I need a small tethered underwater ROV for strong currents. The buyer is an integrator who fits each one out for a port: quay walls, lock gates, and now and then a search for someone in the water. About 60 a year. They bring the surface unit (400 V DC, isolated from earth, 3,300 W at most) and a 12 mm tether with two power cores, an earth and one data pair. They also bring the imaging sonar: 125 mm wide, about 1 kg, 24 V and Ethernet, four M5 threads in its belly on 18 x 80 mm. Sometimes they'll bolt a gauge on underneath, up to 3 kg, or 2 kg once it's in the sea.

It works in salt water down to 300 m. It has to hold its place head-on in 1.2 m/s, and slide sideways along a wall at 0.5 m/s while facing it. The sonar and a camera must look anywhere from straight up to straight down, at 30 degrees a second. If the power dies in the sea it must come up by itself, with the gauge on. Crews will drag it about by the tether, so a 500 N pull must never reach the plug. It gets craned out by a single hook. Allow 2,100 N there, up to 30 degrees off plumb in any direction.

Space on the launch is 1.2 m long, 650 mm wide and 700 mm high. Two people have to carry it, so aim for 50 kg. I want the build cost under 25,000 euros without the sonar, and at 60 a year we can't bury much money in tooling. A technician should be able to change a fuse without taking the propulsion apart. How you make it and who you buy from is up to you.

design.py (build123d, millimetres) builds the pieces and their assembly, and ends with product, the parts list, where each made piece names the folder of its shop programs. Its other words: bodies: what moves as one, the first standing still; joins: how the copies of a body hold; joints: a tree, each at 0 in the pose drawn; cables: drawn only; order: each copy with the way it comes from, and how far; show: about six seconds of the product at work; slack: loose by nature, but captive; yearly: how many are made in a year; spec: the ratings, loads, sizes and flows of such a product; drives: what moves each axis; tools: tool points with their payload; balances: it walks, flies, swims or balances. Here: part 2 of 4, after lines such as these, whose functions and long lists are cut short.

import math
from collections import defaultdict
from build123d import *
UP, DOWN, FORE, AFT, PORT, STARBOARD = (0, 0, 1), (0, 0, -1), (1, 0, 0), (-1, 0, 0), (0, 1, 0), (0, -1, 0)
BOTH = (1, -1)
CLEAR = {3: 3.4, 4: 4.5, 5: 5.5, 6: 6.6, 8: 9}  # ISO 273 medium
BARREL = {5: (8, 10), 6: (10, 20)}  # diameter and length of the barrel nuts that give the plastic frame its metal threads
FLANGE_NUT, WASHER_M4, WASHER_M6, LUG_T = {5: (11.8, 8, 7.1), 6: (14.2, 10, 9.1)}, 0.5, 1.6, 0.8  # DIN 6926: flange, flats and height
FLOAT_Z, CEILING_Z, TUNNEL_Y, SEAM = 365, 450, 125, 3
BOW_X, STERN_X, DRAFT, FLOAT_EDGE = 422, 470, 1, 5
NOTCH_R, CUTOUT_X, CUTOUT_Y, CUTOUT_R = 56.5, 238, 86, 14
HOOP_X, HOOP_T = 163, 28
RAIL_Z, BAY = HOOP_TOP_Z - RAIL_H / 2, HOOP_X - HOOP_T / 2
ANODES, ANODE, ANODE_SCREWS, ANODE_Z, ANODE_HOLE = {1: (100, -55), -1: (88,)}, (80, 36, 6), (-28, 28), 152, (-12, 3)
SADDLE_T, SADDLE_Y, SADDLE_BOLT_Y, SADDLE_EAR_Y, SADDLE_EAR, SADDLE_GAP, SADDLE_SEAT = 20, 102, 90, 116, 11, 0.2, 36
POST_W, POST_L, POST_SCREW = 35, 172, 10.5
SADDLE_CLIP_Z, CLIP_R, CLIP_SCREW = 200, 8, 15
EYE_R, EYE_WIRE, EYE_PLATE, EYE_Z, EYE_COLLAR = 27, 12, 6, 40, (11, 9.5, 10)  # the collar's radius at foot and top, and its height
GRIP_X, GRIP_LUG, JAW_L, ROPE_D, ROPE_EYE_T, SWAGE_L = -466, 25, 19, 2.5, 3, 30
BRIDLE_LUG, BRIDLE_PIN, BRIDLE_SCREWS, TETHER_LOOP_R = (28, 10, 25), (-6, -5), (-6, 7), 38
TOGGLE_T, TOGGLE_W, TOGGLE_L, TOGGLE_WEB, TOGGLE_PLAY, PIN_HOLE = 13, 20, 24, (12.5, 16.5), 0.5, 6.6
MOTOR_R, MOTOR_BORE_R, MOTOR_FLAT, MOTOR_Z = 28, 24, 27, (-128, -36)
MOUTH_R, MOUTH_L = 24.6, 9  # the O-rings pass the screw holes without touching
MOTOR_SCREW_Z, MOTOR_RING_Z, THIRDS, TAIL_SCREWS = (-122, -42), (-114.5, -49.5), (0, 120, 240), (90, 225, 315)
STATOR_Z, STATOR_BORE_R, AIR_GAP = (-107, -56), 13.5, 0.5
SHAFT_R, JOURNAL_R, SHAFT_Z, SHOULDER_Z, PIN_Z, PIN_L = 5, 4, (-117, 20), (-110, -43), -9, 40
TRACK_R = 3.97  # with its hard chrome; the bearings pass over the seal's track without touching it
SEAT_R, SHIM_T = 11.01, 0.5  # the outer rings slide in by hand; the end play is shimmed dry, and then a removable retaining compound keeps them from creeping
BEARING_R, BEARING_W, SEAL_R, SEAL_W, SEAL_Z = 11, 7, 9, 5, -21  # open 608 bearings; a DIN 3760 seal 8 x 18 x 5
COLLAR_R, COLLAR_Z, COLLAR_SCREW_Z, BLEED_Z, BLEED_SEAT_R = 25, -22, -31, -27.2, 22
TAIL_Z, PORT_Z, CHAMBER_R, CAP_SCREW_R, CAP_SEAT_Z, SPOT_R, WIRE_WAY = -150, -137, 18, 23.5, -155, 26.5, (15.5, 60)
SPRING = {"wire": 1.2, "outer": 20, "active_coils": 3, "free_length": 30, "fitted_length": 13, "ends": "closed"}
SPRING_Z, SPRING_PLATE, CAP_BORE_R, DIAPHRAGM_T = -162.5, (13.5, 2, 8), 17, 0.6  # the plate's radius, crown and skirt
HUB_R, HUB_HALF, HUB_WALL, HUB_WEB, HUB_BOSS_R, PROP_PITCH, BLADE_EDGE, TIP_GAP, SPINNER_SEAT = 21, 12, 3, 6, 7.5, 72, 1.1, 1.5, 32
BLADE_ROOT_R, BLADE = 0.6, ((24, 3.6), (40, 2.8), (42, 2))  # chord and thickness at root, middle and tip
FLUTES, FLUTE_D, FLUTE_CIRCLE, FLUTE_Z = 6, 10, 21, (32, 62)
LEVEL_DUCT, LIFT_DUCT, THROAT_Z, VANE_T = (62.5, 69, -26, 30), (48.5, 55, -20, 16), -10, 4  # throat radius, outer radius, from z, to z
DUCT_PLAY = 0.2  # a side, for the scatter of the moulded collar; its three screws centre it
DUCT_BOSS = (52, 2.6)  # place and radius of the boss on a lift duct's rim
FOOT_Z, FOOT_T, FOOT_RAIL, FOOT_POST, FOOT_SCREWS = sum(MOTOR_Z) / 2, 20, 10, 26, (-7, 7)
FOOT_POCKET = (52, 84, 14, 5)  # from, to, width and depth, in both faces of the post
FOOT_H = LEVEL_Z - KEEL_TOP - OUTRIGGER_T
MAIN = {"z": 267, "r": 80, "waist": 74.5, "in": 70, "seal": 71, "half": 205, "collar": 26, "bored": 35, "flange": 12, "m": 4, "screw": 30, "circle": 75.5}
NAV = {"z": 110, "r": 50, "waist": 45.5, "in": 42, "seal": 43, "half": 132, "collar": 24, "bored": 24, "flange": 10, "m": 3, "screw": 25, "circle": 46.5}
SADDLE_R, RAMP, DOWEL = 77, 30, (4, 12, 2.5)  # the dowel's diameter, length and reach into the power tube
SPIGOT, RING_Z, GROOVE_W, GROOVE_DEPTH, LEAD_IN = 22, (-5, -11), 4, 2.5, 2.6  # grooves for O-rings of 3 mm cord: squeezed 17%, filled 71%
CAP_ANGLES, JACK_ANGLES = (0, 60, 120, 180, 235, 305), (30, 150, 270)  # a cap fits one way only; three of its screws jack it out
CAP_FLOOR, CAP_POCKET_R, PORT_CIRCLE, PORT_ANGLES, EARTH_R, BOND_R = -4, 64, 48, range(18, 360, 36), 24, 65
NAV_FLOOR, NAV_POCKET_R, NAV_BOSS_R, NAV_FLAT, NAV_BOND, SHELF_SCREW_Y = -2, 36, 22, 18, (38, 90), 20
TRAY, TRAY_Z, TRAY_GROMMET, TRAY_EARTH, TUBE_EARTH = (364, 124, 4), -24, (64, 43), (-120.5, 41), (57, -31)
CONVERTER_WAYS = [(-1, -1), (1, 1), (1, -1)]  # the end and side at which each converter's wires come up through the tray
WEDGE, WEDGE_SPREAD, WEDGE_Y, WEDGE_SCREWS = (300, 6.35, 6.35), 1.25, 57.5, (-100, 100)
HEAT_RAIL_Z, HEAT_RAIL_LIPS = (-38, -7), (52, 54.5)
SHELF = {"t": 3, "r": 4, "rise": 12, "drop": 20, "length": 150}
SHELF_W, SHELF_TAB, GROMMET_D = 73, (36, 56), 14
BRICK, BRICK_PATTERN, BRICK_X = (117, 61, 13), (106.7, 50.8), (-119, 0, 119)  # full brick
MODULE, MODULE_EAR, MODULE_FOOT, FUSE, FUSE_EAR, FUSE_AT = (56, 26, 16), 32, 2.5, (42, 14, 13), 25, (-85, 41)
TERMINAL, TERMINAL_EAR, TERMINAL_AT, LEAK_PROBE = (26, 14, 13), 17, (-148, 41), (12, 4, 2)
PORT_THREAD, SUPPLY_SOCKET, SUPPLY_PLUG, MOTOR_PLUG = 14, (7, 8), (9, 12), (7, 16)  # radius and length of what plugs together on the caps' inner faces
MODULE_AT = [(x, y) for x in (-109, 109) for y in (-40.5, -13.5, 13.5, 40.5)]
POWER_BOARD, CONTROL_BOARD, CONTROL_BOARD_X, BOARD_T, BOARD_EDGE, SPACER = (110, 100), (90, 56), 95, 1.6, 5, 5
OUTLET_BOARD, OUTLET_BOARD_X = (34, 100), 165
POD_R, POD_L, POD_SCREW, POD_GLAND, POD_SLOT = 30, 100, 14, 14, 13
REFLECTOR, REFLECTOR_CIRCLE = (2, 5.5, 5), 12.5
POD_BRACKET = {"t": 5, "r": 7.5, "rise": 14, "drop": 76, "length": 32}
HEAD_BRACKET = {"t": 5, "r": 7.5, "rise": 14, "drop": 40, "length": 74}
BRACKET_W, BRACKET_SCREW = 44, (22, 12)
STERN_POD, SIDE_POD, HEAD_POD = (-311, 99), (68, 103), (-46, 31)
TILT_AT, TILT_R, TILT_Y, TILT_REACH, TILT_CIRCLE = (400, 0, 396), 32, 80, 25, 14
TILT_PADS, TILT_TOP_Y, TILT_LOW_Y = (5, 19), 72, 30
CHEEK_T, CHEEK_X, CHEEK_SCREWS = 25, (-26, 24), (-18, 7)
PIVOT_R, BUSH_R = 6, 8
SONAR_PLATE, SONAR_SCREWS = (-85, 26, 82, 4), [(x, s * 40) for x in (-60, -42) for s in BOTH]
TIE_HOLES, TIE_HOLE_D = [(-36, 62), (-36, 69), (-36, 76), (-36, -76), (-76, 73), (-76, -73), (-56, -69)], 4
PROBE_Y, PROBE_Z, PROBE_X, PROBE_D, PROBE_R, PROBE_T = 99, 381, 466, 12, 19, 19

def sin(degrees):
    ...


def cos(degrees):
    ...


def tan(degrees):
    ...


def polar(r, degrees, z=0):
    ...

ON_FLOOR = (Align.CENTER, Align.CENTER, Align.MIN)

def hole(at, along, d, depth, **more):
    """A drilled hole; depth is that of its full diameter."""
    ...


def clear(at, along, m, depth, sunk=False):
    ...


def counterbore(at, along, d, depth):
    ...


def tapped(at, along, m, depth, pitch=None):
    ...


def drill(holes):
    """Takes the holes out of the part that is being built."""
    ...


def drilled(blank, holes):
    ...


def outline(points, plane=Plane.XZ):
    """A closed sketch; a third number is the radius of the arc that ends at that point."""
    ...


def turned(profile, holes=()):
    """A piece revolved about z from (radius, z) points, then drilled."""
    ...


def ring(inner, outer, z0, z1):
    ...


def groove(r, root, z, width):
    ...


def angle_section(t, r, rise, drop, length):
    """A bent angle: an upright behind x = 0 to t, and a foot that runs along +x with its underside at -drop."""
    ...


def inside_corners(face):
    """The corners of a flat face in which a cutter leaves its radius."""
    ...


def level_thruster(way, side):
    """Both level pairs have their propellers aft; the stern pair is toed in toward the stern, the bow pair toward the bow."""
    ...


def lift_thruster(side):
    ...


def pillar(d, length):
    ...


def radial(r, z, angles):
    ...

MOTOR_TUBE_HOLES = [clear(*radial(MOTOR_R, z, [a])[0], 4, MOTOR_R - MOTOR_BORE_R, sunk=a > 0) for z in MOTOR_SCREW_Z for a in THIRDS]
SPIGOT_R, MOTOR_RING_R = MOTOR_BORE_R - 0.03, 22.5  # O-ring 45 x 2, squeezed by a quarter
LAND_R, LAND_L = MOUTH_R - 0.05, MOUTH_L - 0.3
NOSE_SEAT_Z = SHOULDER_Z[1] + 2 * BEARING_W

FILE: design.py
NOSE_PROFILE = [(4.5, SEAL_Z), (SEAL_R, SEAL_Z), (SEAL_R, NOSE_SEAT_Z + 1), (SEAL_R + 0.4, NOSE_SEAT_Z), (SEAT_R, NOSE_SEAT_Z),
                (SEAT_R, SHOULDER_Z[1] - 1), (BEARING_R + 0.5, SHOULDER_Z[1] - 2), (BEARING_R + 0.5, -54), (SPIGOT_R - 0.6, -54), (SPIGOT_R, -53),
                *groove(SPIGOT_R, MOTOR_RING_R, MOTOR_RING_Z[1], 2.8), (SPIGOT_R, MOTOR_Z[1] - LAND_L - 1), (LAND_R, MOTOR_Z[1] - LAND_L),
                (LAND_R, MOTOR_Z[1]), (COLLAR_R, MOTOR_Z[1]), (COLLAR_R, COLLAR_Z), (HUB_R, -HUB_HALF - 2), (4.5, -HUB_HALF - 2)]
NOSE_HOLES = [*(tapped(*spot, 4, 8.8) for spot in radial(MOUTH_R, MOTOR_SCREW_Z[1], THIRDS)),
              *(tapped(*spot, 3, 6) for spot in radial(COLLAR_R, COLLAR_SCREW_Z, THIRDS)),
              # bleed port, between bearings and seal: the air is drawn out here
              counterbore((-COLLAR_R, 0, BLEED_Z), FORE, 8.5, COLLAR_R - BLEED_SEAT_R), tapped((-BLEED_SEAT_R, 0, BLEED_Z), FORE, 4, 7.2),
              hole((-BLEED_SEAT_R, 0, BLEED_Z), FORE, 2, BLEED_SEAT_R - SEAL_R + 1)]
TAIL_PROFILE = [(9, -130), (CHAMBER_R, -130), (CHAMBER_R, TAIL_Z + 0.8), (20.6, TAIL_Z + 0.8), (20.6, TAIL_Z), (MOTOR_R - 0.4, TAIL_Z), (MOTOR_R, TAIL_Z + 0.4),
                (MOTOR_R, MOTOR_Z[0]), (LAND_R, MOTOR_Z[0]), (LAND_R, MOTOR_Z[0] + LAND_L), (SPIGOT_R, MOTOR_Z[0] + LAND_L + 1),
                *groove(SPIGOT_R, MOTOR_RING_R, MOTOR_RING_Z[0], 2.8),
                (SPIGOT_R, SHOULDER_Z[0] - 1), (SPIGOT_R - 0.6, SHOULDER_Z[0]), (BEARING_R + 0.5, SHOULDER_Z[0]), (SEAT_R, SHOULDER_Z[0] - 0.5),
                (SEAT_R, SHAFT_Z[0] - SHIM_T), (9, SHAFT_Z[0] - SHIM_T)]
TAIL_HOLES = [*(tapped(*spot, 4, 8.8) for spot in radial(MOUTH_R, MOTOR_SCREW_Z[0], THIRDS)),
              *(tapped(polar(CAP_SCREW_R, a, TAIL_Z), UP, 3, 6) for a in TAIL_SCREWS),
              counterbore((MOTOR_R, 0, PORT_Z), AFT, 16, MOTOR_R - SPOT_R), tapped((SPOT_R, 0, PORT_Z), AFT, 10, 12, 1),  # penetrator
              counterbore((-MOTOR_R, 0, PORT_Z), FORE, 10, MOTOR_R - SPOT_R), tapped((-SPOT_R, 0, PORT_Z), FORE, 5, 11),  # fill valve
              hole(polar(*WIRE_WAY, SHOULDER_Z[0]), DOWN, 4.8, 21)]  # way for the phase wires and the oil
CAP_SCREWS = [h["at"] for h in TAIL_HOLES if h.get("tap") == 3]
TAIL_CAP_PROFILE = [(2, -165), (18, -165), (MOTOR_R, -155, -10), (MOTOR_R, TAIL_Z - 0.4), (MOTOR_R - 0.4, TAIL_Z),
                    (CAP_BORE_R + 0.5, TAIL_Z), (CAP_BORE_R, TAIL_Z - 0.5), (CAP_BORE_R, SPRING_Z), (2, SPRING_Z)]
SPRING_PLATE_PROFILE = [(0, 0), (SPRING["outer"] / 2 + 0.3, 0), (SPRING["outer"] / 2 + 0.3, -SPRING_PLATE[2]), (SPRING_PLATE[0], -SPRING_PLATE[2]),
                        (SPRING_PLATE[0], SPRING_PLATE[1] - 1), (SPRING_PLATE[0] - 1, SPRING_PLATE[1], -1), (0, SPRING_PLATE[1])]
TAIL_CAP_HOLES = [*(clear(at, DOWN, 3, TAIL_Z - CAP_SEAT_Z) for at in CAP_SCREWS),
                  *(counterbore(polar(CAP_SCREW_R + 2, a, -165), UP, 12, CAP_SEAT_Z + 165) for a in TAIL_SCREWS)]
SHAFT_PROFILE = [(0, SHAFT_Z[0]), (JOURNAL_R - 0.5, SHAFT_Z[0]), (JOURNAL_R, SHAFT_Z[0] + 0.5), (JOURNAL_R, SHOULDER_Z[0]), (SHAFT_R, SHOULDER_Z[0]),
                 (SHAFT_R, SHOULDER_Z[1]), (JOURNAL_R, SHOULDER_Z[1]), (JOURNAL_R, NOSE_SEAT_Z), (TRACK_R, NOSE_SEAT_Z),
                 (TRACK_R, SHAFT_Z[1] - 1.5), (JOURNAL_R - 0.7, SHAFT_Z[1]), (0, SHAFT_Z[1])]
SHAFT_HOLES = [tapped((0, 0, SHAFT_Z[1]), DOWN, 4, 10), hole((TRACK_R, 0, PIN_Z), AFT, 2.8, 10, ream=3, countersink=4),
               hole((-TRACK_R, 0, PIN_Z), FORE, 2.8, 2, countersink=4)]  # both rims are broken, since the seal's lip passes over them
SPINNER_BASE = [(2.25, SHAFT_Z[1] + 1), (JOURNAL_R + 0.05, SHAFT_Z[1] + 1), (JOURNAL_R + 0.05, HUB_HALF), (HUB_R, HUB_HALF)]
LEVEL_SPINNER_PROFILE = [*SPINNER_BASE, (HUB_R, 30), (17.5, 60), (15.5, 62), (4.25, 62), (4.25, SPINNER_SEAT), (2.25, SPINNER_SEAT)]
SPINNER_FLUTES = [counterbore(polar(FLUTE_CIRCLE, (k + 0.5) * 360 / FLUTES, FLUTE_Z[1]), DOWN, FLUTE_D, FLUTE_Z[1] - FLUTE_Z[0]) for k in range(FLUTES)]
LIFT_SPINNER_PROFILE = [*SPINNER_BASE, (HUB_R, 20), (6, 44, -28), (4.25, 44), (4.25, SPINNER_SEAT), (2.25, SPINNER_SEAT)]


def make_motor_nose():
    return turned(NOSE_PROFILE, NOSE_HOLES)


def make_motor_tail():
    return turned(TAIL_PROFILE, TAIL_HOLES)


def make_tail_cap():
    return turned(TAIL_CAP_PROFILE, TAIL_CAP_HOLES)


def make_propeller_shaft():
    return turned(SHAFT_PROFILE, SHAFT_HOLES)


def make_level_spinner():
    return turned(LEVEL_SPINNER_PROFILE, SPINNER_FLUTES)


def make_lift_spinner():
    return turned(LIFT_SPINNER_PROFILE)


def make_compensator_spring():
    """Keeps the oil 0.14 to 0.27 bar above the sea. It is drawn charged: 6 of stroke (4.4 ml) is the reserve, and 5 (3.7 ml) takes 100 K of warming."""
    return turned(ring(SPRING["outer"] / 2 - SPRING["wire"], SPRING["outer"] / 2, 0, SPRING["fitted_length"]))


def make_spring_plate():
    """The diaphragm rolls on its skirt. A rod through the hole of the tail cap gauges the oil: it goes in 15.5 when full, 21.5 when empty."""
    return turned(SPRING_PLATE_PROFILE)


DUCT_HOLES = [clear(*spot, 3, 3) for spot in radial(MOTOR_R, COLLAR_SCREW_Z, THIRDS)]
RIM_HOLE = hole((DUCT_BOSS[0], 0, LIFT_DUCT[3]), DOWN, 1.8, 8)


def duct_parting(throat, outer, z0, z1):
    """Over the collar and the vanes to the throat, and through the wall to its widest place."""
    return [(MOTOR_R, COLLAR_Z), (throat - 4, THROAT_Z), (throat, THROAT_Z), (outer, z0 + 2)]


def duct(throat, outer, z0, z1):
    """A moulded nozzle on three vanes, with a collar for the motor's nose."""
    lean = (COLLAR_Z - MOTOR_Z[1]) * tan(DRAFT)
    with BuildPart() as part:
        vane = [(MOTOR_R - 1, COLLAR_Z), *duct_parting(throat, outer, z0, z1)[:3], (throat + 3, THROAT_Z), (throat + 4.5, z0 + 1.5), (MOTOR_R - 1, MOTOR_Z[1] + 1)]
        revolve(outline(vane), Axis.Z)
        with BuildSketch(Plane.XY.offset(THROAT_Z + 1)):
            with PolarLocations(50, 3, 60):
                Rectangle(60, VANE_T)
        extrude(amount=-30, taper=DRAFT, mode=Mode.INTERSECT)
        revolve(outline([(throat, THROAT_Z), (outer - 3, z0, -40), (outer - 2, z0), (outer, z0 + 2, -2), (outer - 4, z1), (throat + 0.5, z1)]), Axis.Z)
        revolve(outline([(COLLAR_R + DUCT_PLAY, COLLAR_Z), (COLLAR_R + DUCT_PLAY + lean, MOTOR_Z[1]), (MOTOR_R - lean, MOTOR_Z[1]), (MOTOR_R, COLLAR_Z)]), Axis.Z)
    return part.part


def lift_duct_moulding():
    (x, r), (_, _, z0, z1) = DUCT_BOSS, LIFT_DUCT
    with BuildPart() as part:
        with Locations((x, 0, z0 + 2)):
            Cone(r + (z1 - z0 - 2) * tan(DRAFT), r, z1 - z0 - 2, align=ON_FLOOR)
        revolve(outline([(0, z0), (x + 1, z0), (x - r - 0.4, THROAT_Z + 4), (0, THROAT_Z + 4)]), Axis.Z, mode=Mode.SUBTRACT)
        add(duct(*LIFT_DUCT))
    return part.part


def make_level_duct():
    return drilled(duct(*LEVEL_DUCT), DUCT_HOLES)


def make_lift_duct():
    return drilled(lift_duct_moulding(), [*DUCT_HOLES, RIM_HOLE])


def blade(throat, hand):
    """Lies along x, with even pitch. Its sections are biconvex foils, which work alike ahead and astern."""
    root, tip = HUB_R - HUB_WALL - 2, throat - TIP_GAP + 1
    with BuildPart() as part:
        for r, (chord, thick) in zip((root, (root + tip) / 2, tip), BLADE):
            angle = hand * math.degrees(math.atan2(PROP_PITCH, 2 * math.pi * r))
            edge, land, back = polar(chord / 2, angle), Vector(0, BLADE_EDGE / 2), polar(thick / 2, angle + 90)
            with BuildSketch(Plane.YZ.offset(r)):
                with BuildLine():
                    for s in BOTH:
                        ThreePointArc(land * s - edge, back * s, land * s + edge)
                        Line(edge * s - land, edge * s + land)
                make_face()
        loft()
    return part.part


PROPELLER_BORE = hole((0, 0, -HUB_HALF), UP, 2 * JOURNAL_R - 0.2, 2 * HUB_HALF + 2, ream=2 * JOURNAL_R, countersink=2 * JOURNAL_R + 1)


def propeller_casting(throat, hand):
    """An investment casting: three blades on a hub that is cored from both ends. Its sections grow toward the boss, which feeds them."""
    rim, web, section = HUB_R - HUB_WALL, HUB_WEB / 2, Plane.XZ.rotated((0, 0, 60))
    half = [(HUB_R, HUB_HALF), (rim, HUB_HALF), (rim, web), (HUB_BOSS_R, web), (HUB_BOSS_R, HUB_HALF), (0, HUB_HALF)]
    hub = outline([*half, *((r, -z) for r, z in reversed(half))], section)
    hub = fillet([v for v in hub.vertices() if abs(v.Z) < HUB_HALF - 1], 1.5)
    one = blade(throat, hand)
    with BuildPart() as part:
        with PolarLocations(0, 3):
            add(one)
        revolve(outline(ring(HUB_R - 1, throat - TIP_GAP, -HUB_HALF, HUB_HALF), section), Axis.Z, mode=Mode.INTERSECT)
        revolve(hub, Axis.Z)
        barrel = part.faces().filter_by(GeomType.CYLINDER).sort_by(SortBy.AREA)[-1]
        fillet([e for root in barrel.inner_wires() for e in root.edges()], BLADE_ROOT_R)
        # seat of the drive pin
        extrude(outline([(-1.6, PIN_Z - 0.1), (1.6, PIN_Z - 0.1, 1.6), (1.7, -HUB_HALF), (-1.7, -HUB_HALF)], Plane.YZ), HUB_R + 1, both=True, mode=Mode.SUBTRACT)
    return part.part


def propeller(throat, hand):
    return drilled(propeller_casting(throat, hand), [PROPELLER_BORE])


def make_right_level_propeller():
    return propeller(LEVEL_DUCT[0], 1)


def make_left_level_propeller():
    return propeller(LEVEL_DUCT[0], -1)


def make_right_lift_propeller():
    return propeller(LIFT_DUCT[0], 1)


def make_left_lift_propeller():
    return propeller(LIFT_DUCT[0], -1)


FOOT_HOLES = [*(clear((MOTOR_FLAT, z - FOOT_Z, 0), FORE, 4, FOOT_RAIL) for z in MOTOR_SCREW_Z), *(tapped((FOOT_H, y, 0), AFT, 5, 14) for y in FOOT_SCREWS)]


def make_thruster_foot():
    """Lies flat: x from the motor's axis down the post, y along the motor."""
    with BuildPart() as part:
        with BuildSketch() as tee:
            with Locations((MOTOR_FLAT, 0)):
                Rectangle(FOOT_RAIL, MOTOR_Z[1] - MOTOR_Z[0] - 1, align=(Align.MIN, Align.CENTER))
                Rectangle(FOOT_H - MOTOR_FLAT, FOOT_POST, align=(Align.MIN, Align.CENTER))
            fillet(inside_corners(tee.face()), 6)
        extrude(amount=FOOT_T / 2, both=True)
        start, end, width, depth = FOOT_POCKET
        with BuildSketch(Plane.XY.offset(FOOT_T / 2 - depth), Plane.XY.offset(-FOOT_T / 2)):
            with Locations(((start + end) / 2, 0)):
                SlotCenterToCenter(end - start, width)
        extrude(amount=depth, mode=Mode.SUBTRACT)
        drill(FOOT_HOLES)
    return part.part


# ---------------------------------------------------------------- pressure housings and electronics

def tube_end(h):
    """From the collar over the end face and the lead-in of 15 degrees, to the foot of the seal bore."""
    return [(h["r"], h["half"] - 0.5), (h["r"] - 0.5, h["half"]), (h["seal"] + 0.7, h["half"]), (h["seal"], h["half"] - LEAD_IN), (h["seal"], h["half"] - h["bored"])]


def tube_waist(h):
    """From the waist out to a collar. The power tube has a seat for the saddle on the way; its collars stop it endwise."""
    collar = h["half"] - h["collar"]
    if h is NAV:
        return [(h["waist"], collar - (h["r"] - h["waist"]) / tan(RAMP)), (h["r"], collar)]
    seat = HOOP_X - SADDLE_T / 2 - 1
    return [(h["waist"], seat - (SADDLE_R - h["waist"]) / tan(RAMP)), (SADDLE_R, seat), (SADDLE_R, collar - (h["r"] - SADDLE_R) / tan(RAMP)), (h["r"], collar)]


def both_ends(half):
    return [(r, -z) for r, z in reversed(half)] + half


def tube_profile(h, inner):
    return both_ends([*tube_waist(h), *tube_end(h), (inner, h["half"] - h["bored"])])


def tube_holes(h):
    depth = h["screw"] - h["flange"] + 1.5
    holes = [tapped(polar(h["circle"], a, s * h["half"]), (0, 0, -s), h["m"], depth) for s in BOTH for a in CAP_ANGLES]
    if h is MAIN:
        holes.append(hole((0, -SADDLE_R, HOOP_X), (0, 1, 0), DOWEL[0] + 0.1, DOWEL[2]))
        holes += [tapped((-s * TUBE_EARTH[0], TUBE_EARTH[1], s * (h["half"] - h["bored"])), (0, 0, -s), 4, 7.5) for s in BOTH]
    return holes


def cap_rim(h):
    r = h["seal"] - 0.04
    grooves = [p for z in reversed(RING_Z) for p in groove(r, h["seal"] - GROOVE_DEPTH, z, GROOVE_W)]
    return [(r - 0.7, -SPIGOT), (r, 2 - SPIGOT), *grooves, (r, 0), (h["r"], 0), (h["r"], h["flange"] - 0.5), (h["r"] - 0.5, h["flange"])]


def cap_screws(h):
    return [clear(polar(h["circle"], a, h["flange"]), DOWN, h["m"], h["flange"] - 0.9) for a in CAP_ANGLES]


def jacking_holes(h):
    return [tapped(polar(h["circle"], a, h["flange"]), DOWN, h["m"], h["flange"] + 1.5) for a in JACK_ANGLES]


NAV_SHOULDER = BAY - NAV["half"]
NAV_END = NAV_SHOULDER + HOOP_T
MAIN_CAP_PROFILE = [(0, CAP_FLOOR), (CAP_POCKET_R, CAP_FLOOR), (CAP_POCKET_R, -SPIGOT), *cap_rim(MAIN), (0, MAIN["flange"])]
MAIN_CAP_HOLES = [*cap_screws(MAIN), *jacking_holes(MAIN), tapped((0, 0, MAIN["flange"]), DOWN, 16, 19, 1.5),
                  *(tapped(polar(PORT_CIRCLE, a, MAIN["flange"]), DOWN, 12, 19, 1.5) for a in PORT_ANGLES),
                  tapped((BOND_R, 0, MAIN["flange"]), DOWN, 4, 7.5), tapped((-EARTH_R, 0, CAP_FLOOR), UP, 4, 7.5)]
NAV_CAP_PROFILE = [(0, NAV_FLOOR), (NAV_POCKET_R, NAV_FLOOR), (NAV_POCKET_R, -SPIGOT), *cap_rim(NAV),
                   (30, NAV["flange"]), (30, NAV_SHOULDER), (NAV_BOSS_R, NAV_SHOULDER), (NAV_BOSS_R, NAV_END - 1), (NAV_BOSS_R - 1, NAV_END), (0, NAV_END)]
NAV_CAP_HOLES = [*cap_screws(NAV), *jacking_holes(NAV), {**tapped((0, 0, NAV_END), DOWN, 12, 18, 1.5), "depth": NAV_END + SPIGOT + 1},
                 *(tapped((s * SHELF_SCREW_Y, 0, NAV_FLOOR), UP, 5, 11) for s in BOTH), tapped(polar(*NAV_BOND, NAV["flange"]), DOWN, 4, 5.5)]


def power_tube_section():
    """An extruded tube with two rails, whose slots take the tray's edges and their wedge locks."""
    (low, high), (lower_lip, upper_lip), r = HEAT_RAIL_Z, HEAT_RAIL_LIPS, MAIN["in"]
    back, roof = TRAY[1] / 2 + 0.5, TRAY_TOP + WEDGE[2] + WEDGE_SPREAD
    rail = [(lower_lip, TRAY_Z), (lower_lip, low), (r, low), (r, high), (upper_lip, high), (upper_lip, roof), (back, roof), (back, TRAY_Z)]
    with BuildSketch() as bore:
        Circle(r)
        for s in BOTH:
            Polygon(*((s * x, y) for x, y in rail[::s]), align=None, mode=Mode.SUBTRACT)
        fillet([v for v in bore.vertices() if v.Y < -1], 0.5)
    with BuildSketch() as section:
        Circle(MAIN["r"])
        add(bore.sketch, mode=Mode.SUBTRACT)
    return section.sketch


def make_power_tube():
    with BuildPart() as part:
        extrude(power_tube_section(), MAIN["half"], both=True)
        revolve(outline(tube_profile(MAIN, HEAT_RAIL_LIPS[0])), Axis.Z, mode=Mode.INTERSECT)
        drill(tube_holes(MAIN))
    return part.part


def make_power_cap():
    return turned(MAIN_CAP_PROFILE, MAIN_CAP_HOLES)


def make_control_tube():
    return turned(tube_profile(NAV, NAV["in"]), tube_holes(NAV))


def make_control_cap():
    with BuildPart() as part:
        revolve(outline(NAV_CAP_PROFILE), Axis.Z)
        with Locations((0, NAV_FLAT, NAV_SHOULDER)):
            Box(2 * NAV_BOSS_R, NAV_BOSS_R, HOOP_T, align=(Align.CENTER, Align.MIN, Align.MIN), mode=Mode.SUBTRACT)
        drill(NAV_CAP_HOLES)
    return part.part


def board_screws(size, x=0):
    return [(x + a * (size[0] / 2 - BOARD_EDGE), b * (size[1] / 2 - BOARD_EDGE)) for a in BOTH for b in BOTH]


TRAY_TOP, SHELF_TOP = TRAY_Z + TRAY[2], SHELF["t"] - SHELF["drop"]
GROMMETS = [(way * TRAY_GROMMET[0], s * TRAY_GROMMET[1]) for way, s in CONVERTER_WAYS]
BRICK_SCREWS = [(x + a * BRICK_PATTERN[0] / 2, b * BRICK_PATTERN[1] / 2) for x in BRICK_X for a in BOTH for b in BOTH]
MODULE_SCREWS = [(x + s * MODULE_EAR, y) for x, y in MODULE_AT for s in BOTH]
EAR_SCREWS = [(x + s * ear, y) for (x, y), ear in ((FUSE_AT, FUSE_EAR), (TERMINAL_AT, TERMINAL_EAR)) for s in BOTH]
TRAY_BOARD_SCREWS = [*board_screws(POWER_BOARD), *(p for way in BOTH for p in board_screws(OUTLET_BOARD, way * OUTLET_BOARD_X))]
WEDGE_HOLES = [clear((x, s * WEDGE_Y, TRAY_Z), UP, 3, TRAY[2], sunk=True) for x in WEDGE_SCREWS for s in BOTH]
TRAY_HOLES = [*(tapped((x, y, TRAY_TOP), DOWN, 3, TRAY[2] + 1) for x, y in BRICK_SCREWS + MODULE_SCREWS + EAR_SCREWS + TRAY_BOARD_SCREWS),
              *WEDGE_HOLES, tapped((*TRAY_EARTH, TRAY_Z), UP, 4, TRAY[2] + 1.5)]
SHELF_HOLES = [tapped((x, y, SHELF_TOP), DOWN, 3, SHELF["t"] + 1) for x, y in board_screws(CONTROL_BOARD, CONTROL_BOARD_X)]


def make_power_tray():
    """Passes 230 W to the tube's rails, 35 K above the sea. Unplugged and with its wedges slack, it slides out of the bow, under the head as that looks down."""
    with BuildPart() as part:
        with BuildSketch(Plane.XY.offset(TRAY_Z)):
            RectangleRounded(*TRAY[:2], 2)
            with Locations(GROMMETS):
                Circle(GROMMET_D / 2, mode=Mode.SUBTRACT)
        extrude(amount=TRAY[2])
        drill(TRAY_HOLES)
    return part.part


def make_control_shelf():
    """A shelf with a tab that screws to the end cap."""
    with BuildPart() as part:
        extrude(angle_section(**SHELF), SHELF_TAB[1] / 2, both=True)
        with Locations((SHELF_TAB[0], 0, -SHELF["drop"])):
            Box(SHELF["length"] - SHELF_TAB[0], SHELF_W, SHELF["t"], align=(Align.MIN, Align.CENTER, Align.MIN))
        drill([hole((0, 0, 0), FORE, GROMMET_D, SHELF["t"]), *(clear((0, s * SHELF_SCREW_Y, 0), FORE, 5, SHELF["t"]) for s in BOTH), *SHELF_HOLES])
    return part.part


def board(size):
    with BuildPart() as part:
        Box(*size, BOARD_T, align=ON_FLOOR)
        with Locations(board_screws(size)):
            Hole(1.6)
    return part.part


def make_power_board():
    return board(POWER_BOARD)


def make_outlet_board():
    return board(OUTLET_BOARD)


def make_control_board():
    return board(CONTROL_BOARD)


# ---------------------------------------------------------------- brackets and the tilting head

def pod_seat(y, section):
    """Cuts a pod's screw holes into the bracket that is being built, and an open slot, into which its gland drops with the lead on."""
    r, t = POD_SLOT / 2, section["t"]
    extrude(outline([(y + r, 0), (y - r, 0, r), (y - r, section["rise"]), (y + r, section["rise"])], Plane.YZ), t, both=True, mode=Mode.SUBTRACT)
    drill([clear((0, y + s * POD_SCREW, 0), FORE, 5, t) for s in BOTH])


POD_BRACKET_FOOT = [clear((BRACKET_SCREW[0], s * BRACKET_SCREW[1], POD_BRACKET["t"] - POD_BRACKET["drop"]), DOWN, 5, POD_BRACKET["t"]) for s in BOTH]
HEAD_BRACKET_FOOT = [clear((x - HEAD_POD[0], s * TILT_LOW_Y, HEAD_BRACKET["t"] - HEAD_BRACKET["drop"]), DOWN, 5, HEAD_BRACKET["t"]) for x in TILT_PADS for s in BOTH]


def make_pod_bracket():
    with BuildPart() as part:
        extrude(angle_section(**POD_BRACKET), BRACKET_W / 2, both=True)
        pod_seat(0, POD_BRACKET)
        drill(POD_BRACKET_FOOT)
    return part.part


def make_head_bracket():
    with BuildPart() as part:
        extrude(angle_section(**HEAD_BRACKET), HEAD_POD[1] + BRACKET_W / 2, both=True)
        for s in BOTH:
            pod_seat(s * HEAD_POD[1], HEAD_BRACKET)
        drill(HEAD_BRACKET_FOOT)
    return part.part


def cheek_holes(side):
    """A cheek lies flat about the tilt axis: x forward, y up, z to starboard from its middle."""
    z, sole = side * (CUTOUT_Y + CHEEK_T / 2 - PROBE_Y), FLOAT_Z - TILT_AT[2]
    holes = [tapped((x, sole, z), (0, 1, 0), 5, 9.5) for x in CHEEK_SCREWS]
    holes.append(tapped((CHEEK_X[1], PROBE_Z - TILT_AT[2], z), AFT, 6, 10))
    if side > 0:
        return holes + [hole((0, 0, CHEEK_T / 2), DOWN, 2 * BUSH_R - 0.5, CHEEK_T + 2, ream=2 * BUSH_R, countersink=2 * BUSH_R + 1)]
    return holes + [clear(polar(TILT_CIRCLE, a, CHEEK_T / 2), DOWN, 5, CHEEK_T) for a in range(0, 360, 90)]

def cheek(side):
    sole, (back, front) = FLOAT_Z - TILT_AT[2], CHEEK_X
    with BuildPart() as part:
        with BuildSketch() as plate:
            Polygon((back, sole), (front, sole), (front, 24), (back, 24), align=None)
            fillet([v for v in plate.vertices() if v.Y > 0], 8)
        extrude(amount=CHEEK_T / 2, both=True)
        drill(cheek_holes(side))
    return part.part


def make_pivot_cheek():
    return cheek(1)


def make_drive_cheek():
    return cheek(-1)


BUSH_PROFILE = [(PIVOT_R + 0.075, -1.5), (PIVOT_R + 0.5, -2), (11, -2), (11, 0), (BUSH_R + 0.025, 0), (BUSH_R + 0.025, 19), (BUSH_R - 0.4, 20), (PIVOT_R + 0.075, 20)]
SONAR_PLATE_PADS = [clear((x, s * TILT_TOP_Y, SONAR_PLATE[3]), DOWN, 5, SONAR_PLATE[3]) for x in TILT_PADS for s in BOTH]
SONAR_PLATE_HOLES = [clear((x, y, 0), UP, 5, SONAR_PLATE[3]) for x, y in SONAR_SCREWS]
PROBE_TIP_HOLES, PROBE_L = [tapped((0, 0, 0), DOWN, 6, 13.5)], PROBE_X - TILT_AT[0] - CHEEK_X[1]
PROBE_PROFILE, PROBE_HOLES = pillar(PROBE_D, PROBE_L), [tapped((0, 0, 0), UP, 6, 14), tapped((0, 0, PROBE_L), DOWN, 6, 14)]


def make_pivot_bush():
    return turned(BUSH_PROFILE)


def make_sonar_plate():
    back, front, half, t = SONAR_PLATE
    with BuildPart() as part:
        with BuildSketch():
            with Locations(((back + front) / 2, 0)):
                RectangleRounded(front - back, 2 * half, 4)
            with Locations(TIE_HOLES):
                Circle(TIE_HOLE_D / 2, mode=Mode.SUBTRACT)
        extrude(amount=t)
        drill(SONAR_PLATE_PADS + SONAR_PLATE_HOLES)
    return part.part


def make_probe_stalk():
    return turned(PROBE_PROFILE, PROBE_HOLES)


def make_probe_tip():
    with BuildPart() as part:
        with BuildSketch():
            Circle(PROBE_R + 0.5)
            with PolarLocations(PROBE_R + 4, 6, 30):
                Circle(6.5, mode=Mode.SUBTRACT)
        extrude(amount=-PROBE_T)
        drill(PROBE_TIP_HOLES)
    return part.part


# ---------------------------------------------------------------- bought parts

HEADS = {"ISO4762": {3: (5.5, 3), 4: (7, 4), 5: (8.5, 5), 6: (10, 6), 8: (13, 8)},
         "ISO7380": {3: (5.7, 1.65), 4: (7.6, 2.2), 5: (9.5, 2.75), 6: (10.5, 3.3), 8: (14, 4.4)},
         "ISO10642": {3: (6.72, 1.86), 4: (8.96, 2.48), 5: (11.2, 3.1), 6: (13.44, 3.72)}}
SCREW_NAMES = {"ISO4762": "Cap screw", "ISO7380": "Button screw", "ISO10642": "Countersunk screw"}


def make_screw(standard, m, length):
    (d, k), r = HEADS[standard][m], m / 2
    head = {"ISO4762": [(r, 0), (d / 2, 0), (d / 2, k), (0, k)], "ISO7380": [(r, 0), (d / 2, 0), (d / 2, 0.2 * k), (0.45 * m, k), (0, k)],
            "ISO10642": [(r, -k), (d / 2, 0), (0, 0)]}[standard]
    with BuildPart() as part:
        revolve(outline([(0, -length), (r, -length), *head]), Axis.Z)
        with BuildSketch(Plane.XY.offset(head[-1][1])):
            RegularPolygon((0.46 if standard == "ISO4762" else 0.35) * m, 6)
        extrude(amount=-0.55 * k, mode=Mode.SUBTRACT)
    return part.part


def make_fitting(m, thread, across, body=()):
    """A bulkhead fitting: thread toward -z, a hexagon 5 high with its face seal, and a round body of (radius, z) points."""
    with BuildPart() as part:
        with BuildSketch():
            RegularPolygon(across / 2, 6, major_radius=False)
        extrude(amount=5 if body else 3)
        revolve(outline(ring(0, m / 2, -thread, 0)), Axis.Z)
        if body:
            revolve(outline([(0, 5), *body, (0, body[-1][1])]), Axis.Z)
    return part.part


def make_diaphragm():
    """Its flange lies on the tail cap, and its fold between the cap's bore and the spring plate."""
    r, t, fold = SPRING_PLATE[0], DIAPHRAGM_T, -3.5
    top, roll = SPRING_Z + SPRING["fitted_length"] + SPRING_PLATE[1] - TAIL_Z, (CAP_BORE_R - r) / 2
    return turned([(0, top), (r, top), (r, fold), (CAP_BORE_R, fold, -roll), (CAP_BORE_R, 0), (20.5, 0), (20.5, 1),
                   (CAP_BORE_R - t, 1), (CAP_BORE_R - t, fold), (r + roll, fold - roll + t, roll - t), (r + t, fold, roll - t), (r + t, top + t), (0, top + t)])


def make_rim_screw():
    return turned([(0, -6.5), (1.1, -5), (1.1, 0), (2.1, 0), (2.1, 1), (1.2, 1.8), (0, 1.8)])


POD_THREADS = [tapped((0, s * POD_SCREW, 0), UP, 5, 9) for s in BOTH]


def make_pod_body():
    return turned([(0, -POD_GLAND), (6, -POD_GLAND), (6, 0), (POD_R - 2, 0), (POD_R, 2), (POD_R, POD_L - 1), (POD_R - 1, POD_L), (22, POD_L), (20, POD_L - 2), (20, POD_L - 8), (0, POD_L - 8)], POD_THREADS)


def make_lamp_body():
    """Seven reflector cups lie behind its window."""
    with BuildPart() as part:
        add(make_pod_body())
        with Locations((0, 0, POD_L - 8), *(polar(REFLECTOR_CIRCLE, a, POD_L - 8) for a in range(0, 360, 60))):
            Cone(*REFLECTOR, align=(Align.CENTER, Align.CENTER, Align.MAX), mode=Mode.SUBTRACT)
    return part.part


def make_camera_dome():
    return turned([(0, -8), (20, -8), (20, -2), (16, -2), (0, 12, -16.2)])


def make_lamp_window():
    return turned(ring(0, 20, -8, -2))


TILT_THREADS = [tapped((x, s * y, way * TILT_R), (0, 0, -way), 5, 10) for x in TILT_PADS for s in BOTH for way, y in ((1, TILT_TOP_Y), (-1, TILT_LOW_Y))]
OUTPUT_THREADS = [tapped((h["at"].X, h["at"].Y, CUTOUT_Y), DOWN, 5, 12) for h in cheek_holes(-1)[3:]]


def make_tilt_case():
    with BuildPart() as part:
        with BuildSketch(Plane.XZ):
            with Locations((TILT_REACH / 2, 0)):
                SlotCenterToCenter(TILT_REACH, 2 * TILT_R)
        extrude(amount=TILT_Y, both=True)
        with Locations([(TILT_REACH + 21, s * TILT_Y, 0) for s in BOTH]):
            Box(40, 38, 80, mode=Mode.SUBTRACT)
        with Locations(Plane.XZ):
            add(turned([(0, -104), (PIVOT_R - 0.5, -104), (PIVOT_R, -103.5), (PIVOT_R, 2.2 - CUTOUT_Y), (10, 2.2 - CUTOUT_Y), (10, -TILT_Y), (0, -TILT_Y)]))
            add(turned(ring(0, 20.05, 66, TILT_Y)), mode=Mode.SUBTRACT)
        drill(TILT_THREADS)
    return part.part


def make_tilt_output():
    return turned(ring(0, 20, 66.05, CUTOUT_Y), OUTPUT_THREADS)


SONAR_THREADS = [tapped((x, y, 0), UP, 5, 10) for x, y in SONAR_SCREWS]


def sonar_section(x, half, side, top):
    with BuildSketch(Plane.YZ.offset(x)) as section:
        with BuildLine():
            Polyline((-half, side), (-half, 0), (half, 0), (half, side))
            ThreePointArc((half, side), (0, top), (-half, side))
        make_face()
        fillet(section.vertices(), 7)
    return section.sketch


def make_sonar():
    with BuildPart() as part:
        loft([sonar_section(-70, 56, 28, 34), sonar_section(0, 59, 31, 38)])
        fillet(part.faces().sort_by(Axis.X)[0].edges(), 4)
        extrude(sonar_section(0, 58, 38, 57), 20, dir=FORE)
        loft([sonar_section(20, 60, 38, 60), sonar_section(48, 48, 30, 54)])
        # the receiver, and beyond a seam its window
        extrude(sonar_section(20, 61, 24, 25), 31, dir=FORE)
        extrude(sonar_section(51, 60, 23, 24), 1.5, dir=FORE)
        extrude(sonar_section(52.5, 61, 24, 25), 6.5, dir=FORE)
        extrude(outline([(-70, 30), (0, 30), (0, 54), (-10, 46), (-70, 40)]), 4, both=True)
        with Locations(Plane((-70, 0, 18), z_dir=AFT)):
            add(turned([(0, 0), (13, 0), (13, 22), (10, 24), (10, 46), (6, 52), (0, 52)]))
        drill(SONAR_THREADS)
    return part.part


def make_sonar_bumper():
    with BuildPart() as part:
        loft([sonar_section(1, 60, 39, 60), sonar_section(5, 62.5, 41, 63), sonar_section(15, 62.5, 41, 63), sonar_section(19, 60, 39, 60)], ruled=True)
        extrude(sonar_section(0, 58, 38, 57), 20, dir=FORE, mode=Mode.SUBTRACT)
        split(bisect_by=Plane.XY.offset(7))
    return part.part


def make_lifting_eye():
    """Ring, collar and plate are one forging. 2100 N at 30 degrees off plumb makes 170 MPa in the ring, 90 in the collar and 230 in the screws."""
    with BuildPart() as part:
        with BuildSketch():
            RectangleRounded(30, 30, 2)
            with GridLocations(2 * POST_SCREW, 2 * POST_SCREW, 2, 2):
                Circle(CLEAR[4] / 2, mode=Mode.SUBTRACT)
        extrude(amount=EYE_PLATE)
        with Locations((0, 0, EYE_PLATE)):
            Cone(*EYE_COLLAR, align=ON_FLOOR)
        with Locations((0, 0, EYE_Z)):
            Torus(EYE_R, EYE_WIRE / 2, rotation=(90, 0, 0))
    return part.part


def make_eye_bolt():
    with BuildPart() as part:
        revolve(outline([(0, -12), (3, -12), (3, 0), (8, 0), (8, 3), (5, 4), (5, 7), (0, 7)]), Axis.Z)
        with Locations((0, 0, 18)):
            Torus(10.5, 3, rotation=(90, 0, 0))
    return part.part


SWIVEL_THREAD = tapped((0, -6.5, 0), STARBOARD, 6, 7)


def make_swivel():
    """A jaw-and-eye swivel: its pin lies along y through the origin, its eye toward -x."""
    with BuildPart() as part:
        with BuildLine():
            Line((0, 10), (10 - JAW_L, 10))
            ThreePointArc((10 - JAW_L, 10), (-JAW_L, 0), (10 - JAW_L, -10))
            Line((10 - JAW_L, -10), (0, -10))
        with BuildSketch(Plane.YZ):
            with Locations((10, 0)):
                Circle(3)
        sweep()
        with Locations((0, 10, 0), (0, -10, 0)):
            Cylinder(7, 7, rotation=(90, 0, 0))
        with Locations((-JAW_L - 1.5, 0, 0)):
            Cylinder(5.5, 11, rotation=(0, 90, 0))
        with Locations((-JAW_L - 15, 0, 0)):
            Torus(10, 2.5, rotation=(70, 0, 0))
        drill([SWIVEL_THREAD, hole((0, 6.5, 0), PORT, PIN_HOLE, 7)])
    return part.part


def make_swivel_pin():
    with BuildPart() as part:
        revolve(outline([(0, -27), (3, -27), (3, 0), (5.5, 0), (5.5, 2), (0, 2)]), Axis.Z)
        with Locations((0, 0, 6.5)):
            Cylinder(6, 3, rotation=(90, 0, 0))
    return part.part


# Each jaw of the toggle: the middle of its pin, the side of the pin's head, half its gap and half its width
TOGGLE_JAWS = [(Vector(), Vector(PORT), BRIDLE_LUG[1] / 2 + TOGGLE_PLAY, TOGGLE_W / 2), (Vector(0, 0, TOGGLE_L), Vector(FORE), ROPE_EYE_T / 2 + TOGGLE_PLAY, TOGGLE_T / 2)]
TOGGLE_THREADS = [tapped(at - side * gap, -side, 5, half - gap) for at, side, gap, half in TOGGLE_JAWS]
TOGGLE_HOLES = [hole(at + side * half, -side, PIN_HOLE, half - gap) for at, side, gap, half in TOGGLE_JAWS]


def make_toggle():
    """Two jaws at right angles, which let the rope's eye follow a pull from any side."""
    r, (throat, back) = TOGGLE_T / 2, TOGGLE_WEB
    with BuildPart() as part:
        extrude(outline([(r, 0), (-r, 0, r), (-r, TOGGLE_L + r), (r, TOGGLE_L + r)]), TOGGLE_W / 2, both=True)
        side = [(TOGGLE_W / 2, -TOGGLE_T), (TOGGLE_W / 2, back), (r, TOGGLE_L)]
        extrude(outline([*side, (-r, TOGGLE_L, -r), *((-y, z) for y, z in side[1::-1])], Plane.YZ), TOGGLE_T, both=True, mode=Mode.INTERSECT)
        Box(TOGGLE_W, 2 * TOGGLE_JAWS[0][2], 2 * throat, mode=Mode.SUBTRACT)
        with Locations((0, 0, back)):
            Box(2 * TOGGLE_JAWS[1][2], 2 * TOGGLE_W, TOGGLE_L, align=ON_FLOOR, mode=Mode.SUBTRACT)
        drill(TOGGLE_THREADS + TOGGLE_HOLES)
    return part.part


def make_toggle_pin(gap, half):
    """Its shoulder lies on z = 0, and is tightened against the far cheek of its jaw."""
    head = gap + half + 0.1
    with BuildPart() as part:
        revolve(outline([(0, gap - half), (2.5, gap - half), (2.5, 0), (3, 0), (3, head), (4.5, head), (4.5, head + 2), (0, head + 2)]), Axis.Z)
        with Locations((0, 0, head + 2)):
            Box(10, 1.2, 2, mode=Mode.SUBTRACT)
    return part.part


def make_rope_eye():
    """A swaged terminal: its pin lies along y through the origin, and the rope leaves along z."""
    with BuildPart() as part:
        with BuildSketch(Plane.XZ):
            Circle(6.5)
            Rectangle(5, SWAGE_L / 2, align=(Align.CENTER, Align.MIN))
            Circle(PIN_HOLE / 2, mode=Mode.SUBTRACT)
        extrude(amount=ROPE_EYE_T / 2, both=True)
        revolve(outline([(0, 12), (1.4, 12), (2.75, SWAGE_L / 2), (2.75, SWAGE_L), (0, SWAGE_L)]), Axis.Z)
    return part.part


def make_tether_grip():
    """A clamp on the tether, along x, with a swivel eye and the swaged ends of both ropes on its lug."""
    with BuildPart() as part:
        with BuildSketch(Plane.XZ):
            with Locations((0, GRIP_LUG / 2)):
                SlotCenterToCenter(GRIP_LUG, 18, rotation=90)
        extrude(amount=5, both=True)
        with Locations((0, 0, GRIP_LUG)):
            add(make_swivel())
            Cylinder(3.5, 34, rotation=(90, 0, 0))
        with Locations([GRIP_AT.inverse() * end.location for end in ROPE_ENDS]):
            Cylinder(2.75, SWAGE_L, align=ON_FLOOR)
        Cylinder(10, 26, rotation=(0, 90, 0))
        Cylinder(6, 26, rotation=(0, 90, 0), mode=Mode.SUBTRACT)
    return part.part


def make_anode():
    with BuildPart() as part:
        with BuildSketch():
            RectangleRounded(*ANODE[:2], 3)
        extrude(amount=ANODE[2])
        drill([clear((x, 0, ANODE[2]), DOWN, 5, ANODE[2], sunk=True) for x in ANODE_SCREWS] + [hole((ANODE_HOLE[0], 0, 0), UP, ANODE_HOLE[1], ANODE[2])])
    return part.part


def make_altimeter():
    return turned([(0, -16), (4, -16), (4, 0), (28, 0), (28, 30), (18, 40, -10), (0, 40)])


def make_brick():
    with BuildPart() as part:
        Box(*BRICK, align=(Align.CENTER, Align.CENTER, Align.MAX))
        with GridLocations(*BRICK_PATTERN, 2, 2):
            Hole(CLEAR[3] / 2)
    return part.part


def make_module(size=MODULE, ear=MODULE_EAR):
    with BuildPart() as part:
        Box(*size, align=ON_FLOOR)
        Box(2 * ear + 8, size[1], MODULE_FOOT, align=ON_FLOOR)
        with GridLocations(2 * ear, 1, 2, 1):
            Hole(CLEAR[3] / 2)
    return part.part


def make_block(size):
    with BuildPart() as part:
        Box(*size, align=ON_FLOOR)
        fillet(part.edges().filter_by(Axis.Z), 1)
    return part.part


def make_tether_connector():
    """Its inner end is the shrouded socket of the supply plug."""
    with BuildPart() as part:
        add(make_fitting(16, PORT_THREAD, 24, [(10, 5), (10, TETHER_NOSE)]))
        revolve(outline(ring(5.05, SUPPLY_SOCKET[0], -PORT_THREAD - SUPPLY_SOCKET[1], -PORT_THREAD)), Axis.Z)
    return part.part


def make_tether_plug():
    return turned([(0, TETHER_NOSE), (10.05, TETHER_NOSE), (10.05, 10), (14, 10), (14, 38), (11, 40), (7.5, TETHER_PLUG_L), (0, TETHER_PLUG_L)])


def make_supply_plug():
    r, length = SUPPLY_PLUG
    return turned([(0, -6), (5, -6), (5, 0), (r, 0), (r, length - 1), (r - 1, length), (0, length)])


def make_motor_plug():
    """Stands on the cap's inner face; its nose meets the connector in the port."""
    (r, length), nose = MOTOR_PLUG, PORT_THREAD + CAP_FLOOR - MAIN["flange"]
    return turned([(0, nose), (5, nose), (5, 0), (r, 0), (r, length - 1), (r - 1, length), (0, length)])


def make_bulkhead_connector():
    return make_fitting(12, PORT_THREAD, 17, [(7, 5), (7, 9), (9, 9), (9, 30), (7, 31), (4.5, PLUG_L)])


WEDGE_THREADS = [tapped((x, 0, 0), UP, 3, WEDGE[2]) for x in WEDGE_SCREWS]


def make_wedge_lock():
    length, width, height = WEDGE
    with BuildPart() as part:
        Box(*WEDGE, align=ON_FLOOR)
        with GridLocations(0.4 * length, 1, 2, 1):
            Box(length / 5, width, height + WEDGE_SPREAD, align=ON_FLOOR)
            Box(length / 5 - 2 * height, width, WEDGE_SPREAD, align=ON_FLOOR, mode=Mode.SUBTRACT)
        with Locations(Plane((WEDGE[0] / 2, 0, WEDGE[2] / 2), z_dir=FORE)):
            add(make_screw("ISO4762", 3, 6))
        drill(WEDGE_THREADS)
    return part.part


def make_cable_clip(r=CLIP_R, screw=CLIP_SCREW):
    """A P-clip on z = 0: its loop lies along x, its screw toward +y."""
    with BuildPart() as part:
        with BuildSketch(Plane.YZ):
            Rectangle(screw + 6, 1.5, align=(Align.MIN, Align.MIN))
            with Locations((0, r)):
                Circle(r - 0.1)
                Circle(r - 1, mode=Mode.SUBTRACT)
        extrude(amount=6, both=True)
        drill([clear((0, screw, 0), UP, 5, 1.5)])
    return part.part


def make_grommet(t):
    return turned([(5.5, 0), (7, 0), (7, t), (8.5, t), (8.5, t + 1.5), (5.5, t + 1.5)])


def make_nut():
    with BuildPart() as part:
        with BuildSketch():
            RegularPolygon(4, 6, major_radius=False)
            Circle(2.5, mode=Mode.SUBTRACT)
        extrude(amount=4.7)
        revolve(outline([(2.5, 4.7), (3.75, 4.7), (3.2, 6.2), (2.5, 6.2)]), Axis.Z)
    return part.part


def make_flange_nut(m):
    flange, flats, height = FLANGE_NUT[m]
    with BuildPart() as part:
        with BuildSketch():
            RegularPolygon(flats / 2, 6, major_radius=False)
        extrude(amount=height - 2)
        revolve(outline([(0, 0), (flange / 2, 0), (flange / 2, 1), (flats / 2 - 0.2, 2), (flats / 2 - 0.2, height), (0, height)]), Axis.Z)
        Hole(m / 2)
    return part.part


def barrel_thread(m):
    return tapped((0, 0, BARREL[m][0] / 2), DOWN, m, BARREL[m][0])


def make_barrel_nut(m):
    """Lies along x, with its thread along z and a slot to turn it by."""
    d, length = BARREL[m]
    with BuildPart() as part:
        Cylinder(d / 2 - 0.02, length, rotation=(0, 90, 90))
        with Locations((length / 2, 0, 0)):
            Box(2, 1.2, d, mode=Mode.SUBTRACT)
        drill([barrel_thread(m)])
    return part.part


def make_o_ring(bore, cord):
    with BuildPart() as part:
        Torus((bore + cord) / 2, cord / 2)
    return part.part


def make_shaft_seal():
    """Its back lies on z = 0, open to the sea, and its lip toward -z, in the oil: at any depth the lip carries only the compensator's 0.27 bar."""
    return turned([(SEAL_R, -SEAL_W), (SEAL_R, 0), (5, 0), (TRACK_R, 1.5 - SEAL_W), (TRACK_R, 1 - SEAL_W), (5.5, 0.5 - SEAL_W), (6, -1.5), (7.5, -1.5), (7.5, -SEAL_W)])


def make_stator():
    (z0, z1), r = STATOR_Z, MOTOR_BORE_R - 0.025
    return turned([(STATOR_BORE_R, z0 + 4), (15, z0), (21, z0), (22, z0 + 4), (r, z0 + 4), (r, z1 - 4), (22, z1 - 4), (21, z1), (15, z1), (STATOR_BORE_R, z1 - 4)])


def make_magnet_rotor():
    return turned(ring(SHAFT_R + 0.025, STATOR_BORE_R - AIR_GAP, STATOR_Z[0] + 4, STATOR_Z[1] - 4))


# ---------------------------------------------------------------- places, joins and order of assembly

PLACES, BODIES, JOINS, SCREWS = defaultdict(list), defaultdict(list, frame=[]), [], {}
HERE = Location()


def fit(piece, place=HERE, body=None):
    """Gives the next copy of a piece its place, and returns the copy's name."""
    PLACES[piece].append(place.location if isinstance(place, Plane) else place)
    name = f"{piece}-{len(PLACES[piece])}"
    if body:
        BODIES[body].append(name)
    return name


def joined(copy, other, how):
    JOINS.append([copy, other, how])
    return copy


def numbers(vector):
    return [round(v, 5) for v in Vector(vector)]


def put(copies, way=UP, travel=60):
    return {"put": [copies] if isinstance(copies, str) else copies, "from": numbers(way), "travel": travel}


def group(name, steps, way, travel):
    return [{"group": name, "steps": [{"put": steps[0]["put"]}, *steps[1:]]}, put("@" + name, way, travel)]


def over(place, h, stack=0):
    """The seat of what goes into a hole of a placed piece, through a stack of that thickness."""
    return (place.location if isinstance(place, Plane) else place) * Plane(h["at"] - h["along"] * stack, z_dir=-h["along"]).location


def screws(standard, m, length, seats, body=None):
    """The steps that drive a screw at each seat."""
    piece, ways = f"{SCREW_NAMES[standard]} M{m}x{length}", defaultdict(list)
    SCREWS[piece] = (standard, m, length)
    for seat in seats:
        ways[tuple(numbers(Plane(seat).z_dir))].append(fit(piece, seat, body))
    return [put(names, way, length + 2) for way, names in ways.items()]


def on_washers(length, seats, washer="Washer M6"):
    """M6 cap screws whose heads would creep into the acetal."""
    return [*(put(fit(washer, p), Plane(p).z_dir, length) for p in seats), *screws("ISO4762", 6, length, [p * Pos(0, 0, WASHER_M6) for p in seats])]


def wide_washers(seats):
    return [put(fit("Wide washer M5", p), Plane(p).z_dir, 14) for p in seats]


def flange_nuts(m, seats):
    return [put(fit(f"Flange nut M{m}", p), Plane(p).z_dir, 13) for p in seats]


def barrel_nuts(m, places, holes):
    steps = []
    for place in places:
        for screw, cross in zip(holes[::2], holes[1::2]):
            centre = screw["at"] + screw["along"] * (cross["at"] - screw["at"]).dot(screw["along"])
            seat = Plane((place.location if isinstance(place, Plane) else place) * Plane(centre, x_dir=-cross["along"], z_dir=-screw["along"]).location)
            steps.append(put(fit(f"Barrel nut M{m}", seat), seat.x_dir, 32))
    return steps


def earth_stud(seat, length, terminal="Earth terminal"):
    """Its seat is masked for anodising, as are those of all screws in aluminium."""
    return [put(fit(terminal, seat), Plane(seat).z_dir, 10), *screws("ISO4762", 4, length, [seat * Pos(0, 0, 2)])]


def seats(points, way=UP):
    return [Plane(p, z_dir=way).location for p in points]


def taps(holes, m):
    return [h for h in holes if h.get("tap") == m]


# name: place, kind, hand of the propeller, clocking of the tail
THRUSTERS = {"port stern": (level_thruster(-1, 1), "Level", "Right", 120), "starboard stern": (level_thruster(-1, -1), "Level", "Left", 240),
             "port bow": (level_thruster(1, 1), "Level", "Left", 0), "starboard bow": (level_thruster(1, -1), "Level", "Right", 0),
             "port lift": (lift_thruster(1), "Lift", "Right", 0), "starboard lift": (lift_thruster(-1), "Lift", "Left", 0)}
MOTORS, PENETRATOR_L, PLUG_L, TETHER_NOSE, TETHER_PLUG_L = {}, 18, 45, 28, 65


def build_thruster(name):
    plane, kind, hand, clocking = THRUSTERS[name]
    at, front, back, rotor = plane.location, plane.z_dir, -plane.z_dir, name + " rotor"
    tail_at, foot_at = at * Rot(0, 0, clocking), at * Pos(0, 0, FOOT_Z) * Rot(90, 0, 0)
    nose, tube, tail, shaft = fit("Motor nose", at), fit("Motor tube", at), fit("Motor tail", tail_at), fit("Propeller shaft", at, rotor)

    def bearing(z, seat):
        return [joined(fit("Bearing outer ring", at * Pos(0, 0, z)), seat, "glue"), joined(fit("Bearing inner ring", at * Pos(0, 0, z), rotor), shaft, "press")]

    MOTORS[name] = [joined(fit("Stator", at), tube, "glue"), joined(fit("Magnet rotor", at, rotor), shaft, "glue")]
    port, oil = (over(tail_at, taps(TAIL_HOLES, m)[0]) for m in (10, 5))
    rim = [put(fit("Rim screw", over(at, RIM_HOLE)), front, 10)] if kind == "Lift" else []
    # The bearings are pressed on the bare shaft by their inner rings; oil goes in by the fill valve, under a vacuum at the bleed port, which is then plugged
    return [
        put(nose), put(joined(fit("Shaft seal", at * Pos(0, 0, SEAL_Z)), nose, "press"), back),
        put(fit("Motor O-ring", at * Pos(0, 0, MOTOR_RING_Z[1])), back, 20),
        *group(name + " shaft", [put(shaft), put(MOTORS[name][1], back, 80), put(bearing(SHAFT_Z[0], tail), back, 20),
                                 put(bearing(SHOULDER_Z[1], nose), front, 70), put(bearing(SHOULDER_Z[1] + BEARING_W, nose), front, 70)], back, 90),
        *group(name + " stator", [put(tube), put(MOTORS[name][0], back, 90)], back, 100),
        *group(name + " tail", [put(tail), put(fit("Motor O-ring", at * Pos(0, 0, MOTOR_RING_Z[0])), front, 20),
                                put(fit("Bearing shim", at * Pos(0, 0, SHAFT_Z[0] - SHIM_T)), front, 20),
                                put(fit("Penetrator", port), Plane(port).z_dir, 20)], back, 40),
        *screws("ISO10642", 4, 10, [over(at, h) for h in MOTOR_TUBE_HOLES if "countersink" in h]),
        put(fit("Diaphragm", at * Pos(0, 0, TAIL_Z)), back, 20), put(fit("Spring plate", at * Pos(0, 0, SPRING_Z + SPRING["fitted_length"])), back, 20),
        put(fit("Compensator spring", at * Pos(0, 0, SPRING_Z)), back, 30),
        put(fit("Tail cap", tail_at), back, 30), *screws("ISO4762", 3, 10, [over(tail_at, h, TAIL_Z - CAP_SEAT_Z) for h in taps(TAIL_HOLES, 3)]),
        put(fit("Fill valve", oil), Plane(oil).z_dir, 20), put(fit("Oil plug", over(at, taps(NOSE_HOLES, 4)[-1])), -plane.x_dir, 15),
        put(joined(fit("Drive pin", at * Pos(-PIN_L / 2, 0, PIN_Z) * Rot(0, 90, 0), rotor), shaft, "press"), plane.x_dir, PIN_L),
        put(fit(f"{kind} duct", at), front, 80), *screws("ISO7380", 3, 8, [over(at, h, MOTOR_R - COLLAR_R) for h in taps(NOSE_HOLES, 3)]), *rim,
        put(fit(f"{hand} {kind.lower()} propeller", at, rotor), front), put(fit(f"{kind} spinner", at, rotor), front),
        put(fit("Washer M4", at * Pos(0, 0, SPINNER_SEAT), rotor), front), put(fit("Locking screw", at * Pos(0, 0, SPINNER_SEAT + WASHER_M4), rotor), front),
        put(fit("Thruster foot", foot_at), plane.x_dir, 30), *screws("ISO4762", 4, 20, [at * Pos(MOTOR_FLAT + FOOT_RAIL, 0, z) * Rot(0, 90, 0) for z in MOTOR_SCREW_Z])]


def cap_place(h, way):
    return Plane((way * h["half"], 0, h["z"]), x_dir=(0, way, 0), z_dir=(way, 0, 0)).location


def build_cap(h, way, kind, fittings, inside=(), travel=40):
    """An end cap takes its two O-rings, its fittings (the middle one, then those on the port circle) and what else it carries.
    Its screws catch before the first O-ring enters, and draw it in."""
    at, out = cap_place(h, way), (way, 0, 0)
    face = way * (h["half"] + (h["flange"] if h is MAIN else NAV_END))
    spots = [(face, 0, h["z"]), *((face, PORT_CIRCLE * cos(a), h["z"] + PORT_CIRCLE * sin(a)) for a in PORT_ANGLES)]
    steps = [put(fit(f"{kind} cap", at)), *(put(fit(f"{kind} O-ring", at * Pos(0, 0, z)), (-way, 0, 0), 30) for z in RING_Z),
             *(put(fit(piece, seat), out, 30) for piece, seat in zip(fittings, seats(spots, out))), *inside]
    return [*group(f"{kind.lower()} {'bow' if way > 0 else 'stern'} cap", steps, out, travel),
            *screws("ISO4762", h["m"], h["screw"], [over(at, s) for s in cap_screws(h)])]


def build_board(piece, at, size, x, top):
    spots = [at * Pos(*p, top) for p in board_screws(size, x)]
    return [put([fit("Board spacer", p) for p in spots]), put(fit(piece, at * Pos(x, 0, top + SPACER))),
            *screws("ISO4762", 3, 10, [p * Pos(0, 0, SPACER + BOARD_T) for p in spots])]


TRAY_AT, SHELF_AT = Vector(0, 0, MAIN["z"]), Vector(-NAV_FLOOR - NAV["half"], 0, NAV["z"])
SUPPLY_X = PORT_THREAD + SUPPLY_SOCKET[1] - MAIN["half"] - MAIN["flange"]
MODULES = ["Motor driver"] * 5 + ["Auxiliary converter", "Tether modem", "Motor driver"]


def build_tube(h, kind):
    return put(fit(f"{kind} tube", Plane((0, 0, h["z"]), x_dir=PORT, z_dir=FORE)))


def leak_spot(h):
    """The lowest place on the spigot of a stern cap."""
    return Vector(SPIGOT - h["half"], 0, h["z"] - h["seal"] + LEAK_PROBE[1])
